**Hand-over note: air-piloted 5/3-way valve**

The customer builds clamping and transfer machines that run on air logic alone, with no electric signal available. They need a pneumatically piloted 5/3-way valve for their double-acting, through-rod cylinders. One air signal drives each way. With both signals vented, the valve must centre itself and feed both outlets, even after a weekend's standing. Supply must not blow through to exhaust during a shift.

Volume: 20,000 a year.

**Targets**
- At most 125 x 25 x 40 mm and 250 g, without fittings.
- 450 l/min on each path, from 6 bar with a 1 bar drop.
- Supply 2 to 8 bar; pilot signals may sag to 2 bar. Proof pressure 15 bar.
- Up to 2 cycles a second, indoors, −10 to 60 °C.
- Air filtered to 40 microns, not oiled.
- Their fitters must be able to renew the seals with hand tools.

**What it must fit** (x along the valve and y across, from the supply port's centre)
- Top: outlets G 1/4 at (−10.5, 1.5) and (10.5, −1.5).
- Underside: supply G 1/4 at (0, 0); exhausts G 1/8 at (±18, 0).
- Pilot signals: G 1/8, one at each end.
- Threads to ISO 228. Their fittings seal on the flat face and have studs up to 8 mm long.
- Side mounting: two M4 screws straight across, 20 mm apart, 6.5 mm above the underside.
- Manifold mounting: two upright M3 screws at (−19, 8.5) and (19, −8.5), heads below the top face.

A solenoid-piloted version may follow, and should share as much as possible.

We are a pneumatics maker with turning, milling, honing, finishing and assembly in house. Our suppliers cover castings, forgings, extrusions, sheet work, plastics, rubber, sintered parts, springs and standard hardware.

# The design

**What has to move the air**

I start with the flow. For 450 l/min from 6 to 5 bar, the usual formula Q = 240·S·√(Δp·p₂), in MPa absolute, gives S = 450 / (240·√(0.1 × 0.6)) = 7.7 mm² effective. The pressure parts must stand 8 bar in work and 15 bar at proof.

Two normally open poppet valves would give the same centre. But a 6 mm seat carries 28.3 mm² × 0.8 MPa = 22.6 N of line pressure, so the springs and pilot forces would depend on the supply, and two signals at once would vent both outlets. A spool whose seals all have one diameter has no such end force, and equal signals cancel. A lapped metal spool needs a clearance of a few microns, which 40 micron grit can jam. So the spool needs rubber seals.

They can sit in the body or on the spool. In the body, 2 mm high seals round a 9 mm spool need a cavity of 13 mm. With ports 12 deep and 1 mm of metal below them, the block becomes 2 × (12 + 1 + 6.5) = 39 mm high, right at the limit, with a stack of spacers as well. With the seals on the spool, the same sum over a 9 mm bore is 2 × (12 + 1 + 4.5) = 35 mm. I take that.

Five ring chambers, 12 mm across, lie along the bore: exhaust, outlet, supply, outlet, exhaust. The spool moves 3 mm each way. Centred, its two inner switching seals stand inside the supply chamber, so supply feeds both outlets, while the outer two shut the exhausts. Two more seals close the bore's ends and keep exhaust air away from the pilots. The land between outlet and exhaust must hold a shut seal through half the travel: 3 mm of stroke, 0.65 of lap at each end and 1.1 of rounding at each end make 6.5 mm. That moves the outlet chambers inward to 8.8 and the exhaust chambers outward to 19.3, off their ports' centres; slots join them. At least 0.9 mm remains between a chamber and the next port.

The seals stand 9.4 mm across when fitted, and the rounded lands open to 9.96, so no edge can cut them. In the 9 mm bore each is squeezed from 2.0 to 1.8 mm, 10%. During a shift the supply seal meets its land at about 1.4 mm and the exhaust seal lifts at about 1.6 mm, so supply nominally shuts first.

Outlet to exhaust is the tightest path: slot 40, neck 44, seal gap 22 and slot 28 mm², in series 15 mm². The way round the exhaust chamber is narrower still, about 2 × 4 × 1.6 = 13 mm² over the seal and wear ring. If all the air had to take it, the series falls to 9.8, or 7.8 mm² with a coefficient of 0.8. That is still about 460 l/min.

**Finding the middle with one spring**

Two opposed springs are the obvious way to centre a spool, but their forces cancel in the middle, just where friction must be beaten. I estimate 14 N of seal drag at 8 bar. To stop within 0.5 mm they would need 28 N/mm together, hence 84 N at full stroke, and a 2 bar pilot can't supply that.

So I use one preloaded spring between two sliding seats on the spool's tail. The seats rest on fixed stops 13 mm apart, and the spool's shoulder and clip have the same span. Either way the spool moves, it lifts one seat and compresses the spring. The 1.1 mm stainless wire, 15 mm outside with 3 active coils, gives 70,000 × 1.1⁴ / (8 × 13.9³ × 3) = 1.6 N/mm. From 22 mm free to 10.6 fitted that is 18 N centred, and 23 N shifted. The seats are 5 mm long, so they meet after 3 mm and also act as the stop.

**Pistons that push but never pull**

Pilot air on the bare 9 mm spool would give 64 mm² × 0.2 MPa = 13 N, less than the spring. The shift needs up to 23 + 14 = 37 N. A 16 mm piston gives 40 N at 2 bar, too thin a margin over an estimated friction. A 19 mm piston gives 57 N, and its cylinder leaves 1.5 mm walls in a 22 mm wide block.

The pistons are loose acetal cups that bear on the spool's ends, so the cap bores needn't line up exactly with the spool. The price is that a piston pushed back stays there, and must run up to the spool at its next signal. At 8 bar each presses with 284 mm² × 0.8 MPa = 227 N. The seats, the piston's rim and, on the right, its crown all reach their stops at 3 mm nominally. Any of them may touch first, so I treat the crown as carrying the whole force. A pad makes it 3.0 mm thick where the spool bears.

**Four blocks from one extrusion**

Body, spring housing and two identical caps share one 22 x 35 section in 6063-T6. At 20,000 valves a year that is 80,000 blanks from one simple die. Die casting would need a die for each of three shapes, and pores beside 0.9 mm walls could leak. The body is bored and grooved on the lathe, ported on the mill, honed and painted last. The housing is milled and painted, the caps milled and anodised.

Each body end carries the bore on in an 11.6 mm spigot, 5 long, for the end seal. The upper cap screws lie in line with the recesses for the manifold screws, so their threads stand out in 5.2 mm bosses, which also locate the housing and right cap. The M3 screws engage 6.1 and 6.6 mm. At 0.6 N m each clamps with about 0.6 / (0.2 × 0.003) = 1,000 N. Two hold a cap against 425 N at 15 bar.

No pressure crosses a joint, so there are no gaskets; a notch in each cap vents the room behind its piston. The spool is turned from 6061-T6 and anodised, and split PA6 wear rings keep it off the bore. Seats, pistons and wear rings are moulded. Seals, clip, screws, washers and ball are bought. The ball fills a blind seat on the front, kept for the pilot feed of a solenoid version; it does nothing here.

**Putting it together**

The ball is pressed into the washed body. Seals and wear rings go on the spool, then seat, spring, seat and clip on its tail. The greased spool slides in from the left and the housing follows over the spring pack. Each piston gets its seal and goes into its cap; four screws on spring washers close the valve. Service reverses this, but leaves the ball and the spring pack in place.

**Against the note**

- Size: met, 111.5 x 22 x 35 mm against 125 x 25 x 40; the screw heads lie below the ends.
- Mass: met, about 190 g against 250. Even solid in aluminium, the whole envelope would be 232 g.
- Ports and fixings: met in position and thread, with 8 mm studs (full thread at least 8 deep); longer hydraulic studs won't fit. The manifold recesses are 3 mm deep, so pan heads (2.4) lie below the face, but socket heads only flush.
- Sealing on the flat face: to be tested with their fittings. Each recess comes within 8 mm of an outlet's centre, so the seal there must lie inside 16 mm. A joint and an M3 hole come within 7 mm of each exhaust's centre, which leaves 14 mm there. The buyer must tell us their seals' diameters; wider ones need other M3 positions, if the buyer agrees, and at the exhausts a longer body too.
- Flow: to be tested; 460 l/min by the cautious sum.
- Shift at 2 bar, with supply from 2 to 8: to be tested; 57 N against 37, but the drag of both pistons' lip seals must still be added.
- Centring after a weekend: to be tested, on first samples. 18 N against an estimated 14 is the narrowest margin of force in the valve, and the spring must also push a piston back against its lip seal. If samples stick, it needs more preload.
- No blow-through: not shown; the nominal lap is 0.2 mm of stroke, and the seals' 0.2 mm of play in their grooves can use it up. Before testing, the lap must grow or the grooves narrow.
- Proof pressure: to be tested. The caps' side walls see 1.5 × 19 / (2 × 1.5) = 9.5 MPa at 15 bar. The piston crown, at an estimated 41 MPa against about 65 for acetal at room temperature, is the weak piece; next comes the inner seat, with 425 / 14 = 30 MPa under the spool's shoulder.
- Temperature, 2 cycles a second and unoiled, 40 micron air: to be tested together, with the crown hot. Its 22 MPa at 8 bar must first be checked against acetal's fatigue and creep at 60 °C, and the crown thickened if it fails.
- Sharing with a solenoid version: not shown; so far only the ball's seat is prepared for it, and the solenoid caps and pilot feed must be laid out.
- Seal renewal with hand tools: met; four screws, and the spring pack stays on the spool.

Two trade-offs remain. The 13 mm spans must match within 0.1 mm, or the spool has play at centre. The left cap is located only by its screws, with 0.2 mm of clearance round each, which the loose piston tolerates.

design.py (build123d, millimetres) builds the pieces and their assembly, and ends with product, the parts list, where each made piece names the folder of its shop programs. Its other words: bodies: what moves as one, the first standing still; joins: how the copies of a body hold; joints: a tree, each at 0 in the pose drawn; flexible: thin and springy; stops: copies that meet at the end of a range; followers: pushed along until they touch; springs: their two ends; order: each copy with the way it comes from, and how far; show: about six seconds of the product at work; pushed: stays until it is moved on; in_place: wound, tied or threaded where it sits; yearly: how many are made in a year; spec: the ratings, loads, sizes and flows of such a product.

FILE: design.py
"""Double air-piloted 5/3 spool valve, G1/4, spring-centred, with a pressurised centre."""
from collections import namedtuple
from math import radians, sqrt, tan

from build123d import *


# The four blocks share one extruded section, with the spool on its middle line
WIDTH, HEIGHT, CORNER_R = 22, 35, 1
BODY_L, HOUSING_L, CAP_L = 50, 19.5, 21
EDGE_BREAK = 0.2

# Threads: major diameter, pitch, tap drill, countersink
Thread = namedtuple("Thread", "d pitch drill mouth")
G14 = Thread(13.157, 1.337, 11.8, 14.2)  # ISO 228 G1/4
G18 = Thread(9.728, 0.907, 8.8, 10.5)  # ISO 228 G1/8
M3 = Thread(3, 0.5, 2.5, 3.3)

# Ports, as (x, y)
OUTLETS = [(-10.5, 1.5), (10.5, -1.5)]  # 4 and 2
EXHAUSTS = [(-18, 0), (18, 0)]  # 5 and 3, either side of supply 1
# The floors lie 1 from the bore. Full thread: 8 in G1/4, 8.5 in G1/8, for pneumatic studs up to that length
PORT_DEPTH, PORT_THREAD = 12, 10  # drilled and tapped
SUPPLY_SLOT_L, SUPPLY_SLOT_W = 11.6, 5
SLOT_W, OUTLET_SLOT_L, EXHAUST_SLOT_L = 4, 10.8, 7.9  # from port to chamber
SLOT_END = 2  # the slots' depth, from the axis

# Bore and its five ring chambers; each chamber lies 0.9 or more clear of the neighbouring ports
BORE_D, CHAMBER_D = 9, 12
SPIGOT_D, SPIGOT_L = 11.6, 5  # carries the bore on past each joint face, for the end seals
OUTLET_CHAMBER, EXHAUST_CHAMBER, SUPPLY_CHAMBER_W = 8.8, 19.3, 6  # two places and a width
CHAMBERS = [(-EXHAUST_CHAMBER, SLOT_W), (-OUTLET_CHAMBER, SLOT_W), (0, SUPPLY_CHAMBER_W),
            (OUTLET_CHAMBER, SLOT_W), (EXHAUST_CHAMBER, SLOT_W)]
OUTLET_SLOTS = [(-OUTLET_CHAMBER, OUTLETS[0][1]), (OUTLET_CHAMBER, OUTLETS[1][1])]
EXHAUST_SLOTS = [(-EXHAUST_CHAMBER, 0), (EXHAUST_CHAMBER, 0)]
LEAD_R, LEAD_L = 1.5, 1.1  # both ends of every land are rounded off, to 0.28 outside the fitted seals
LEAD_D = BORE_D + 2 * (LEAD_R - sqrt(LEAD_R ** 2 - LEAD_L ** 2))
BODY_END = BODY_L / 2
BORE_END = BODY_END + SPIGOT_L
WALLS = [-BORE_END, *[x + side * width / 2 for x, width in CHAMBERS for side in (-1, 1)], BORE_END]
LANDS = list(zip(WALLS[::2], WALLS[1::2]))
STROKE = 3  # each way

# Fixing holes
SIDE_HOLES, SIDE_HOLE_D = [(-10, -11), (10, -11)], 4.3  # (x, z from the axis), for M4
TOP_HOLES, TOP_HOLE_D = [(-19, 8.5), (19, -8.5)], 3.2  # (x, y), for M3 into a manifold
RECESS_W, RECESS_DEPTH = 6, 3

BALL_D, BALL_Z = 3, 12.5  # height from the axis
BALL_SEAT_D, BALL_SEAT_DEPTH, BALL_DRILL = 2.95, 2.5, 2.8  # reamed for a press fit; the ball bottoms flush

# Cap screws, as (y, z) at the right-hand end. The upper ones are in line with the fixing recesses, so the
# threads stand out in bosses, which also locate the right cap and the housing
SCREWS = [(-7.5, 14), (7.5, -14)]
SCREW_HOLE_D, NOTCH_R, NOTCH_DEPTH = 3.4, 3.5, 3.8
BOSS_D, BOSS_L, SOCKET_D, SOCKET_DEPTH = 5.2, 6, 5.4, 6.3
SHORT_SCREW, LONG_SCREW = 18, 38  # class 4.8 at 0.6 N m; they engage 6.1 and 6.6
TAP_DEPTH, TAP_DRILL_DEPTH = 7.4, 8.2  # blind, 0.8 short of the recesses
HEAD_D, HEAD_H, HEAD_RIM = 5.6, 2.4, 1.1  # ISO 7045 M3
TIP_CHAMFER, CROSS_D, CROSS_W, CROSS_DEPTH = 0.35, 3.2, 0.7, 1.7  # cross recess, size 1
WASHER_ID, WASHER_OD, WASHER_T, WASHER_GAP = 3.1, 5.9, 0.7, 0.3  # JIS B 1251 size 3

VENT_W, VENT_DEPTH = 3, 0.5
CYLINDER_D, CYLINDER_LEAD = 19, 1
PISTON_D, FLANGE_T, CROWN_T = 18.7, 3, 1.4
CUP_ID, CUP_W, CUP_LIP, CUP_LIP_T = 15, 2.5, 0.3, 0.7  # lip seal, size assumed
BEAD_H, BEAD_L = 0.25, 0.8
HOLLOW_D, ROOT_R, DRAFT = 12.6, 0.4, 1  # the piston passes over the spigot and lands on the joint face
PAD_D, PAD_H, PAD_FLANK = 8, 1.6, 15  # stiffens the crown where the spool bears; it enters the bore's mouth
PAD_Z = SPIGOT_L - PAD_H
PISTON_L = SPIGOT_L + CROWN_T
RETREAT = STROKE + 0.1  # the far piston stays just clear of its cylinder's floor
CYLINDER_L = STROKE + PISTON_L + RETREAT

# Spool: centred, the supply seals stand in the supply chamber and the exhaust seals on their lands.
SPOOL_D, NECK_D, TAIL_D, END_CHAMFER = 8.2, 5, 6, 0.3
SEAL_LAP = 0.65  # from a shut seal's middle to where the land's rounding begins
SUPPLY_SEAL = SUPPLY_CHAMBER_W / 2 + LEAD_L + SEAL_LAP - STROKE
EXHAUST_SEAL = EXHAUST_CHAMBER - SLOT_W / 2 - LEAD_L - SEAL_LAP
END_SEAL = sum(LANDS[-1]) / 2
SEALS = [-END_SEAL, -EXHAUST_SEAL, -SUPPLY_SEAL, SUPPLY_SEAL, EXHAUST_SEAL, END_SEAL]
SEAL_OD, SEAL_ID, SEAL_W, SEAL_WAIST = 9.3, 5.3, 1.3, 0.8  # free sizes, assumed; squeezed 10%
GROOVE_D, GROOVE_W, CREST = 5.4, 1.5, 0.3
NECK_FROM, NECK_TO = SUPPLY_SEAL + GROOVE_W / 2 + CREST, EXHAUST_SEAL - GROOVE_W / 2 - CREST
NECKS = [(NECK_FROM, NECK_TO), (-NECK_TO, -NECK_FROM)]
RING_AT = (EXHAUST_SEAL + END_SEAL) / 2
RING_OD, RING_ID, RING_W, RING_GAP = 8.8, 7, 7, 1  # wider than the chamber that it crosses
RING_GROOVE_W = RING_W + 0.2
CENTRE_D = 2  # centre hole

# Centring pack: the span from shoulder to clip equals that from the spigot to the pocket's floor
POCKET_D, POCKET_L, TAIL_BORE_D = 16.5, 18, 10.5
SEAT_D, SEAT_T, SEAT_BORE, SEAT_WEB, SLEEVE_D, SLEEVE_BORE = 15.5, 1.2, 6.3, 1.8, 12.4, 9.4
SEAT_L = (POCKET_L - SPIGOT_L - STROKE) / 2  # the seats meet at full stroke and stop the spool
SPRING_OD, WIRE, COILS, SPRING_FREE = 15, 1.1, 3, 22  # 18 N centred, 23 N at full stroke
SPRING_L = POCKET_L - SPIGOT_L - 2 * SEAT_T
CLIP_GROOVE_D, CLIP_OD, CLIP_T = 4, 9, 0.7  # DIN 6799 size 4
CLIP_GROOVE_W = CLIP_T + 0.05

# Places along the axis
HOUSING_END = -BODY_END - HOUSING_L
POCKET_END = -BODY_END - POCKET_L
CLIP_BACK = POCKET_END - CLIP_T  # the spring holds the clip against this wall of its groove
TAIL_END, SPOOL_END = HOUSING_END - STROKE - PAD_Z, BODY_END + STROKE + PAD_Z  # at the pistons' pads
AXIS_Z = HEIGHT / 2

ON_BASE = (Align.CENTER, Align.CENTER, Align.MIN)


def hole_tool(*steps):
    """What a stepped hole takes away: (diameter, depth) pairs down -z from its mouth."""
    with BuildPart() as tool:
        with BuildSketch(Plane.XZ):
            Polygon((0, 0), *[(d / 2, -depth) for d, depth in steps], (0, -steps[-1][1]), align=None)
        revolve(axis=Axis.Z)
    return tool.part


def tapped(thread, length, depth):
    """A countersunk, tapped hole with a flat floor."""
    return hole_tool((thread.mouth, 0), (thread.d, (thread.mouth - thread.d) / 2), (thread.d, length),
                     (thread.drill, length), (thread.drill, depth))


def corners(sketch, points):
    """The sketch's corners at these points."""
    return [sketch.vertices().sort_by_distance(point)[0] for point in points]


def make_block(length):
    """A length of the common section, along +x from 0."""
    with BuildPart() as block:
        with BuildSketch(Plane.YZ):
            RectangleRounded(WIDTH, HEIGHT, CORNER_R)
        extrude(amount=length)
    return block.part


def make_body():
    top, bottom = Plane.XY.offset(HEIGHT / 2), Plane.XY.offset(-HEIGHT / 2).reverse()
    front = Plane.XZ.offset(WIDTH / 2)
    end = Plane.YZ.offset(BODY_END).location
    bore_r, lead_r, chamber_r = BORE_D / 2, LEAD_D / 2, CHAMBER_D / 2
    with BuildPart() as body:
        with Locations((-BODY_END, 0, 0)):
            add(make_block(BODY_L))
        # Both ends alike: a spigot and two tapped bosses
        with Locations(end, Rot(Z=180) * end):
            Cylinder(SPIGOT_D / 2, SPIGOT_L, align=ON_BASE)
            with Locations(*SCREWS):
                Cylinder(BOSS_D / 2, BOSS_L, align=ON_BASE)
                with Locations((0, 0, BOSS_L)):
                    add(tapped(M3, TAP_DEPTH, TAP_DRILL_DEPTH), mode=Mode.SUBTRACT)
        # Bore: six lands with rounded ends, and the chambers between them
        with BuildSketch():
            Rectangle(2 * BORE_END, chamber_r, align=(Align.CENTER, Align.MIN))
            for a, b in LANDS:
                with BuildLine():
                    RadiusArc((a, lead_r), (a + LEAD_L, bore_r), -LEAD_R)
                    Line((a + LEAD_L, bore_r), (b - LEAD_L, bore_r))
                    RadiusArc((b - LEAD_L, bore_r), (b, lead_r), -LEAD_R)
                    Polyline((b, lead_r), (b, chamber_r), (a, chamber_r), (a, lead_r))
                make_face(mode=Mode.SUBTRACT)
        revolve(axis=Axis.X, mode=Mode.SUBTRACT)
        # Ports
        with Locations(top), Locations(*OUTLETS):
            add(tapped(G14, PORT_THREAD, PORT_DEPTH), mode=Mode.SUBTRACT)
        with Locations(bottom):
            add(tapped(G14, PORT_THREAD, PORT_DEPTH), mode=Mode.SUBTRACT)
            with Locations(*EXHAUSTS):
                add(tapped(G18, PORT_THREAD, PORT_DEPTH), mode=Mode.SUBTRACT)
        # Passages from the ports to their chambers
        with BuildSketch(top):
            with Locations(*OUTLET_SLOTS):
                SlotOverall(OUTLET_SLOT_L, SLOT_W, rotation=90)
        with BuildSketch(bottom):
            with Locations(*EXHAUST_SLOTS):
                SlotOverall(EXHAUST_SLOT_L, SLOT_W, rotation=90)
            SlotOverall(SUPPLY_SLOT_L, SUPPLY_SLOT_W, rotation=90)
        extrude(amount=SLOT_END - HEIGHT / 2, mode=Mode.SUBTRACT)
        # The ball's seat
        with Locations(front), Locations((0, BALL_Z)):
            Hole(BALL_DRILL / 2, BALL_D)
            Hole(BALL_SEAT_D / 2, BALL_SEAT_DEPTH)
        # Fixing holes; the upright ones lie in recesses that open to the sides
        with Locations(front), Locations(*SIDE_HOLES):
            CounterSinkHole(SIDE_HOLE_D / 2, SIDE_HOLE_D / 2 + EDGE_BREAK, counter_sink_angle=90)
        with Locations(top), Locations(*TOP_HOLES):
            Hole(TOP_HOLE_D / 2)
        with BuildSketch(top):
            for x, y in TOP_HOLES:
                SlotCenterPoint((x, 2 * y), (x, y), RECESS_W)
        extrude(amount=-RECESS_DEPTH, mode=Mode.SUBTRACT)
    return body.part


def screw_holes(length):
    """Both screw holes of a block, from its joint face at x = 0, with sockets for the body's bosses."""
    with BuildPart() as holes:
        with Locations(Plane.YZ), Locations(*SCREWS):
            Cylinder(SCREW_HOLE_D / 2, length, align=ON_BASE)
            Cylinder(SOCKET_D / 2, SOCKET_DEPTH, align=ON_BASE)
    return holes.part


def make_spring_housing():
    """The face that meets the body is at x = 0."""
    with BuildPart() as housing:
        add(make_block(HOUSING_L))
        chamfer([edge for face in housing.faces().filter_by(Axis.X) for edge in face.edges()], EDGE_BREAK)
        with Locations(Plane.YZ.reverse()):
            CounterBoreHole(TAIL_BORE_D / 2, POCKET_D / 2, POCKET_L)
        add(screw_holes(HOUSING_L), mode=Mode.SUBTRACT)
    return housing.part


def make_pilot_cap():
    """The joint face is at x = 0."""
    joint, end = Plane.YZ, Plane.YZ.offset(CAP_L)
    with BuildPart() as cap:
        add(make_block(CAP_L))
        chamfer(cap.faces().sort_by(Axis.X)[-1].edges(), EDGE_BREAK)
        # Cylinder, with a 30 degree lead-in for the lip seal, and the pilot port into it
        mouth = CYLINDER_D + 2 * CYLINDER_LEAD * tan(radians(30))
        with Locations(joint.reverse()):
            add(hole_tool((mouth, 0), (CYLINDER_D, CYLINDER_LEAD), (CYLINDER_D, CYLINDER_L)), mode=Mode.SUBTRACT)
        with Locations(end):
            CounterSinkHole(G18.d / 2, G18.mouth / 2, counter_sink_angle=90)
        add(screw_holes(CAP_L), mode=Mode.SUBTRACT)
        # Two corners are cut back for the screw heads
        with BuildSketch(end):
            with Locations(*[(y + (NOTCH_R if y > 0 else -NOTCH_R), z + (NOTCH_R if z > 0 else -NOTCH_R))
                             for y, z in SCREWS]):
                RectangleRounded(4 * NOTCH_R, 4 * NOTCH_R, NOTCH_R)
        extrude(amount=-NOTCH_DEPTH, mode=Mode.SUBTRACT)
        # Vent for the room behind the piston
        with BuildSketch(joint):
            Rectangle(WIDTH / 2, VENT_W, align=(Align.MAX, Align.CENTER))
        extrude(amount=VENT_DEPTH, mode=Mode.SUBTRACT)
    return cap.part


def spool_grooves():
    """(from, to, root diameter) of the grooves for seals and wear rings."""
    return sorted([(z - GROOVE_W / 2, z + GROOVE_W / 2, GROOVE_D) for z in SEALS]
                  + [(z - RING_GROOVE_W / 2, z + RING_GROOVE_W / 2, RING_ID) for z in (-RING_AT, RING_AT)])


def make_spool():
    """Along z, with z = 0 in the middle of the body and the tail toward -z."""
    r, tail_r, neck_r, c = SPOOL_D / 2, TAIL_D / 2, NECK_D / 2, END_CHAMFER
    clip_groove = (CLIP_BACK, CLIP_BACK + CLIP_GROOVE_W, CLIP_GROOVE_D)
    with BuildPart() as spool:
        with BuildSketch(Plane.XZ):
            Polygon((0, TAIL_END), (tail_r - c, TAIL_END), (tail_r, TAIL_END + c), (tail_r, -BORE_END),
                    (r - c, -BORE_END), (r, c - BORE_END), (r, SPOOL_END - c), (r - c, SPOOL_END),
                    (CENTRE_D / 2, SPOOL_END), (0, SPOOL_END - CENTRE_D / 2 / tan(radians(30))), align=None)
            for z0, z1, d in spool_grooves() + [clip_groove]:
                with Locations((d / 2, z0)):
                    Rectangle(r, z1 - z0, align=(Align.MIN, Align.MIN), mode=Mode.SUBTRACT)
            # Two necks with 45 degree flanks carry the air
            flank = r - neck_r
            for z0, z1 in NECKS:
                Polygon((r, z0), (r, z1), (neck_r, z1 - flank), (neck_r, z0 + flank), align=None, mode=Mode.SUBTRACT)
        revolve(axis=Axis.Z)
    return spool.part


def make_piston():
    """A cup, open toward z = 0: the spool bears on a pad inside its crown, and the pilot air is above."""
    r, hub, hollow, slope = PISTON_D / 2, CUP_ID / 2, HOLLOW_D / 2, tan(radians(DRAFT))
    bead = PISTON_L - BEAD_L
    seat, root = [(hub, FLANGE_T), (hub, bead)], (hollow - slope * SPIGOT_L, SPIGOT_L)
    pad_root = (PAD_D / 2 + PAD_H * tan(radians(PAD_FLANK)), SPIGOT_L)
    with BuildPart() as piston:
        with BuildSketch(Plane.XZ) as section:
            Polygon((hollow, 0), (r, 0), (r - slope * FLANGE_T, FLANGE_T), *seat, (hub + BEAD_H, bead + BEAD_H),
                    (hub, PISTON_L), (0, PISTON_L), (0, PAD_Z), (PAD_D / 2, PAD_Z), pad_root, root, align=None)
            fillet(corners(section, [*seat, pad_root, root]), ROOT_R)
        revolve(axis=Axis.Z)
    return piston.part


def make_spring_seat():
    """The flange's outer face is at z = 0; the sleeve guides the spring."""
    r, sleeve, hollow, bore, slope = SEAT_D / 2, SLEEVE_D / 2, SLEEVE_BORE / 2, SEAT_BORE / 2, tan(radians(DRAFT))
    roots = [(sleeve, SEAT_T), (hollow, SEAT_WEB)]
    with BuildPart() as seat:
        with BuildSketch(Plane.XZ) as section:
            Polygon((bore, 0), (r, 0), (r, SEAT_T), roots[0], (sleeve - slope * (SEAT_L - SEAT_T), SEAT_L),
                    (hollow + slope * (SEAT_L - SEAT_WEB), SEAT_L), roots[1], (bore, SEAT_WEB), align=None)
            fillet(corners(section, roots), ROOT_R)
        revolve(axis=Axis.Z)
    return seat.part


def split_ring(outside, inside, width, gap):
    """A ring about z, standing on z = 0, cut open toward +x."""
    with BuildPart() as ring:
        with BuildSketch():
            Circle(outside / 2)
            Circle(inside / 2, mode=Mode.SUBTRACT)
            Rectangle(outside, gap, align=(Align.MIN, Align.CENTER), mode=Mode.SUBTRACT)
        extrude(amount=width)
    return ring.part


def make_wear_ring():
    return split_ring(RING_OD, RING_ID, RING_W, RING_GAP)


def make_centring_spring():
    with BuildPart() as spring:
        Cylinder(SPRING_OD / 2, SPRING_L, align=ON_BASE)
        Hole(SPRING_OD / 2 - WIRE)
    return spring.part


def make_spool_seal():
    """As stretched onto its groove: two beads with a waist between them, which gives way, so that it slides lightly."""
    height = (SEAL_OD - SEAL_ID) / 2
    with BuildPart() as seal:
        with BuildSketch(Plane.XZ), Locations(((GROOVE_D + height) / 2, 0)):
            RectangleRounded(height, SEAL_W, 0.45 * SEAL_W)
            with Locations((0, SEAL_W / 2), (0, -SEAL_W / 2)):
                Circle((SEAL_W - SEAL_WAIST) / 2, mode=Mode.SUBTRACT)
        revolve(axis=Axis.Z)
    return seal.part


def make_piston_seal():
    """The heel is at z = 0; both lips are drawn free, beyond the faces that they press on."""
    inner, outer, lip = CUP_ID / 2, CYLINDER_D / 2, CUP_LIP_T
    with BuildPart() as seal:
        with BuildSketch(Plane.XZ):
            Polygon((inner + CUP_LIP, 0), (outer - CUP_LIP, 0), (outer + CUP_LIP, CUP_W),
                    (outer + CUP_LIP - lip, CUP_W), ((inner + outer) / 2, CUP_W / 2),
                    (inner - CUP_LIP + lip, CUP_W), (inner - CUP_LIP, CUP_W), align=None)
        revolve(axis=Axis.Z)
    return seal.part


def make_clip():
    with BuildPart() as clip:
        with BuildSketch():
            Circle(CLIP_OD / 2)
            Circle(CLIP_GROOVE_D / 2, mode=Mode.SUBTRACT)
            Polygon((0, -1.3), (CLIP_OD / 2, -2.2), (CLIP_OD / 2, 2.2), (0, 1.3), align=None, mode=Mode.SUBTRACT)
        extrude(amount=CLIP_T)
    return clip.part


def make_screw(length):
    r, rim, crown = M3.d / 2, (HEAD_D / 2, HEAD_RIM), (CROSS_D / 2, HEAD_H)
    with BuildPart() as screw:
        with BuildSketch(Plane.XZ):
            with BuildLine():
                Polyline(crown, (0, HEAD_H), (0, -length), (r - TIP_CHAMFER, -length), (r, TIP_CHAMFER - length),
                         (r, 0), (HEAD_D / 2, 0), rim)
                TangentArc(rim, crown, tangent=(0, 1))
            make_face()
        revolve(axis=Axis.Z)
        for wing in (Plane.XZ, Plane.YZ):
            with BuildSketch(wing), Locations((0, HEAD_H)):
                Trapezoid(CROSS_D, CROSS_DEPTH, 58, rotation=180, align=(Align.CENTER, Align.MIN))
            extrude(amount=CROSS_W / 2, both=True, mode=Mode.SUBTRACT)
    return screw.part


def make_spring_washer():
    return split_ring(WASHER_OD, WASHER_ID, WASHER_T, WASHER_GAP)


def make_plug_ball():
    with BuildPart() as ball:
        Sphere(BALL_D / 2)
    return ball.part


def on_axis(x, way=1):
    """Lays a round piece on the spool's axis, its z toward +x or -x."""
    return Location((x, 0, AXIS_Z), (0, 90 * way, 0))


if __name__ == "__main__":
    right_cap = Location((BODY_END, 0, AXIS_Z))
    left_cap = Location((HOUSING_END, 0, AXIS_Z), (0, 0, 180))
    caps = [left_cap, right_cap]
    pistons = [cap * Location((STROKE, 0, 0), (0, 90, 0)) for cap in caps]
    notches = [Location((CAP_L - NOTCH_DEPTH, y, z), (0, 90, 0)) for y, z in SCREWS]
    heads = [notch * Pos(Z=WASHER_T) for notch in notches]
    assembly = Compound(children=[
        Location((0, 0, AXIS_Z)) * make_body(),  # Body-1
        Location((0, (BALL_D - WIDTH) / 2, AXIS_Z + BALL_Z)) * make_plug_ball(),  # Plug ball-1
        Location((-BODY_END, 0, AXIS_Z), (0, 0, 180)) * make_spring_housing(),  # Spring housing-1
        *[cap * make_pilot_cap() for cap in caps],  # Pilot cap
        on_axis(0) * make_spool(),  # Spool-1
        *[on_axis(x) * make_spool_seal() for x in SEALS],  # Spool seal
        *[on_axis(x - RING_W / 2) * make_wear_ring() for x in (-RING_AT, RING_AT)],  # Wear ring
        on_axis(-BORE_END, -1) * make_spring_seat(),  # Spring seat-1
        on_axis(POCKET_END) * make_spring_seat(),  # Spring seat-2
        on_axis(POCKET_END + SEAT_T) * make_centring_spring(),  # Centring spring-1
        on_axis(POCKET_END, -1) * Rot(Z=180) * make_clip(),  # Clip-1
        *[place * make_piston() for place in pistons],  # Piston
        *[place * Pos(Z=FLANGE_T) * make_piston_seal() for place in pistons],  # Piston seal
        *[cap * notch * make_spring_washer() for cap in caps for notch in notches],  # Spring washer
        *[left_cap * head * make_screw(LONG_SCREW) for head in heads],  # Long screw
        *[right_cap * head * make_screw(SHORT_SCREW) for head in heads],  # Short screw
    ])


def copies(name, count):
    return [f"{name}-{i + 1}" for i in range(count)]


LEFT, RIGHT = [-1, 0, 0], [1, 0, 0]
FLOW_BORE = 3.9
P1 = [0, 0, 3]
A2, A4 = [*OUTLETS[1], HEIGHT - 3], [*OUTLETS[0], HEIGHT - 3]
E3, E5 = [*EXHAUSTS[1], 3], [*EXHAUSTS[0], 3]
EXTRUSION = "aluminium 6063-T6"


def slide(name, x, low, high):
    return {"name": name, "type": "slide", "on": "frame", "moves": name, "at": [x, 0, AXIS_Z], "axis": RIGHT,
            "range": [low, high]}


def flow(start, end, open_at, shut_at):
    return {"of": "air", "bar": 8, "in": start, "out": end, "open": {"spool": open_at}, "shut": {"spool": shut_at},
            "bore": FLOW_BORE}


def cap_steps(n, inward):
    """A piston takes its seal and goes into its cap, on the bench."""
    seal = {"put": [f"Piston seal-{n}"], "in_place": "opened"}  # stretched over the bead
    return [{"group": f"piston {n}", "steps": [{"put": [f"Piston-{n}"]}, seal]},
            {"group": f"cap {n}", "steps": [{"put": [f"Pilot cap-{n}"]},
                                            {"put": [f"@piston {n}"], "from": inward, "travel": 15}]}]


product = {
    "name": "Air-piloted 5/3 spool valve, G1/4, pressurised centre",
    "yearly": 20000,
    "pieces": {
        "Body": {"folder": "body", "material": EXTRUSION, "finish": "#dcdcd6 paint", "inside": "aluminium"},
        "Spring housing": {"folder": "spring_housing", "material": EXTRUSION, "finish": "#dcdcd6 paint",
                           "inside": "aluminium"},
        "Pilot cap": {"folder": "pilot_cap", "material": EXTRUSION, "finish": "#2e282d anodised"},
        "Spool": {"folder": "spool", "material": "aluminium 6061-T6", "finish": "#c4c6c8 anodised"},
        "Piston": {"folder": "piston", "material": "acetal (POM)", "finish": "white plastic"},
        "Spring seat": {"folder": "spring_seat", "material": "acetal (POM)", "finish": "white plastic"},
        "Wear ring": {"folder": "wear_ring", "material": "PA6", "finish": "white plastic",
                      "flexible": True},
        "Centring spring": {"folder": "centring_spring", "material": "stainless steel 304",
                            "finish": "stainless steel"},
        # All seals are greased for life; the grease isn't listed
        "Spool seal": {"bought": f"waisted pneumatic spool seal {SEAL_OD} x {SEAL_ID} x {SEAL_W}, HNBR",
                       "material": "rubber HNBR", "finish": "black rubber", "grams": 0.05},
        "Piston seal": {"bought": f"pneumatic piston lip seal {CYLINDER_D} x {CUP_ID} x {CUP_W}, NBR",
                        "material": "rubber NBR", "finish": "black rubber", "grams": 0.3},
        "Clip": {"bought": f"DIN6799 {CLIP_GROOVE_D}", "material": "stainless steel 420", "finish": "stainless steel"},
        "Plug ball": {"bought": f"BALL {BALL_D}", "material": "stainless steel 420", "finish": "stainless steel"},
        "Spring washer": {"bought": "spring lock washer JIS B 1251 size 3", "material": "spring steel",
                          "finish": "zinc steel", "grams": 0.1},
        "Long screw": {"bought": f"pan head screw DIN 7985 M3 x {LONG_SCREW}", "material": "steel",
                       "finish": "zinc steel", "grams": 2,
                       "threads": [{"male": True, "d": M3.d, "pitch": M3.pitch, "from": [0, 0, 0],
                                    "to": [0, 0, -LONG_SCREW]}]},
        "Short screw": {"bought": f"ISO7045 M3x{SHORT_SCREW}", "finish": "zinc steel"},
    },
    "bodies": {
        "frame": ["Body-1"],
        "spool": ["Spool-1", "Clip-1", *copies("Spool seal", 6), *copies("Wear ring", 2)],
        "left piston": ["Piston-1", "Piston seal-1"],
        "right piston": ["Piston-2", "Piston seal-2"],
        "inner seat": ["Spring seat-1"],
        "outer seat": ["Spring seat-2"],
    },
    "joins": [["Plug ball-1", "Body-1", "press"]],
    "joints": [slide("spool", 0, -STROKE, STROKE),
               slide("left piston", HOUSING_END, -RETREAT, STROKE),
               slide("right piston", BODY_END, -STROKE, RETREAT),
               slide("inner seat", -BORE_END, -STROKE, 0),
               slide("outer seat", POCKET_END, 0, STROKE)],
    "stops": [{"joint": joint, "at": at, "between": between} for joint, at, between in [
        ("spool", STROKE, ["Clip-1", "Spring seat-2"]), ("outer seat", STROKE, ["Spring seat-2", "Spring seat-1"]),
        ("spool", -STROKE, ["Spool-1", "Spring seat-1"]), ("inner seat", -STROKE, ["Spring seat-1", "Spring seat-2"]),
        ("left piston", -RETREAT, ["Piston-1", "Pilot cap-1"]), ("right piston", RETREAT, ["Piston-2", "Pilot cap-2"]),
        ("left piston", STROKE, ["Piston-1", "Spring housing-1"]), ("right piston", -STROKE, ["Piston-2", "Body-1"]),
        ("inner seat", 0, ["Spring seat-1", "Body-1"]), ("outer seat", 0, ["Spring seat-2", "Spring housing-1"])]],
    # Pilot air drives one piston, which pushes the spool; the other stays where the spool pushed it until its
    # own signal comes
    "followers": [{"joint": "left piston", "between": ["Piston-1", "Spool-1"], "pushed": True},
                  {"joint": "right piston", "between": ["Piston-2", "Spool-1"], "pushed": True},
                  {"joint": "inner seat", "between": ["Spring seat-1", "Spool-1"], "toward": 1},
                  {"joint": "outer seat", "between": ["Spring seat-2", "Clip-1"], "toward": -1}],
    "springs": [{"copy": "Centring spring-1", "from": ["outer seat", [POCKET_END + SEAT_T, 0, AXIS_Z]],
                 "to": ["inner seat", [-BORE_END - SEAT_T, 0, AXIS_Z]]}],
    "order": [
        {"put": ["Body-1"]},
        {"put": ["Plug ball-1"], "from": [0, -1, 0], "travel": 6},
        {"group": "spool", "steps": [
            {"put": ["Spool-1"]},
            {"put": copies("Spool seal", 6), "in_place": "opened"},  # stretched over a cone
            {"put": copies("Wear ring", 2), "in_place": "opened"},
            {"put": ["Spring seat-1"], "from": LEFT, "travel": 26},
            {"put": ["Centring spring-1"], "from": LEFT, "travel": 25},
            {"put": ["Spring seat-2"], "from": LEFT, "travel": 18},
            {"put": ["Clip-1"], "from": [0, 0, 1], "travel": 10}]},
        {"put": ["@spool"], "from": LEFT, "travel": 68},
        {"put": ["Spring housing-1"], "from": LEFT, "travel": 32},
        *cap_steps(1, RIGHT), {"put": ["@cap 1"], "from": LEFT, "travel": 12},
        *cap_steps(2, LEFT), {"put": ["@cap 2"], "from": RIGHT, "travel": 12},
        {"put": ["Spring washer-1", "Spring washer-2"], "from": LEFT, "travel": 8},
        {"put": copies("Long screw", 2), "from": LEFT, "travel": LONG_SCREW + 6},
        {"put": ["Spring washer-3", "Spring washer-4"], "from": RIGHT, "travel": 8},
        {"put": copies("Short screw", 2), "from": RIGHT, "travel": SHORT_SCREW + 6},
    ],
    "show": [{"move": {"left piston": STROKE, "spool": STROKE}, "seconds": 1.4},
             {"move": {"spool": 0}, "seconds": 1.4},
             {"move": {"right piston": 0}, "seconds": 0.6},
             {"move": {"right piston": -STROKE, "spool": -STROKE}, "seconds": 1.4},
             {"move": {"spool": 0}, "seconds": 1.4}],
    "spec": {
        "size": [BODY_L + HOUSING_L + 2 * CAP_L, WIDTH, HEIGHT],
        "grams": 190,
        "mates": [["Body-1", "G1/4 port", [0, 0, 0], [0, 0, -1]],
                  *[["Body-1", "G1/4 port", [x, y, HEIGHT], [0, 0, 1]] for x, y in OUTLETS],
                  *[["Body-1", "G1/8 port", [x, y, 0], [0, 0, -1]] for x, y in EXHAUSTS],
                  ["Pilot cap-1", "G1/8 port", [HOUSING_END - CAP_L, 0, AXIS_Z], LEFT],
                  ["Pilot cap-2", "G1/8 port", [BODY_END + CAP_L, 0, AXIS_Z], RIGHT]],
        "loads": [{"in": name, "bar": 15} for name in ("Body-1", "Pilot cap-1", "Pilot cap-2")],  # proof pressure
        "flows": [flow(P1, A4, 0, -STROKE), flow(P1, A2, 0, STROKE),
                  flow(A2, E3, STROKE, 0), flow(A4, E5, -STROKE, 0)],
    },
}
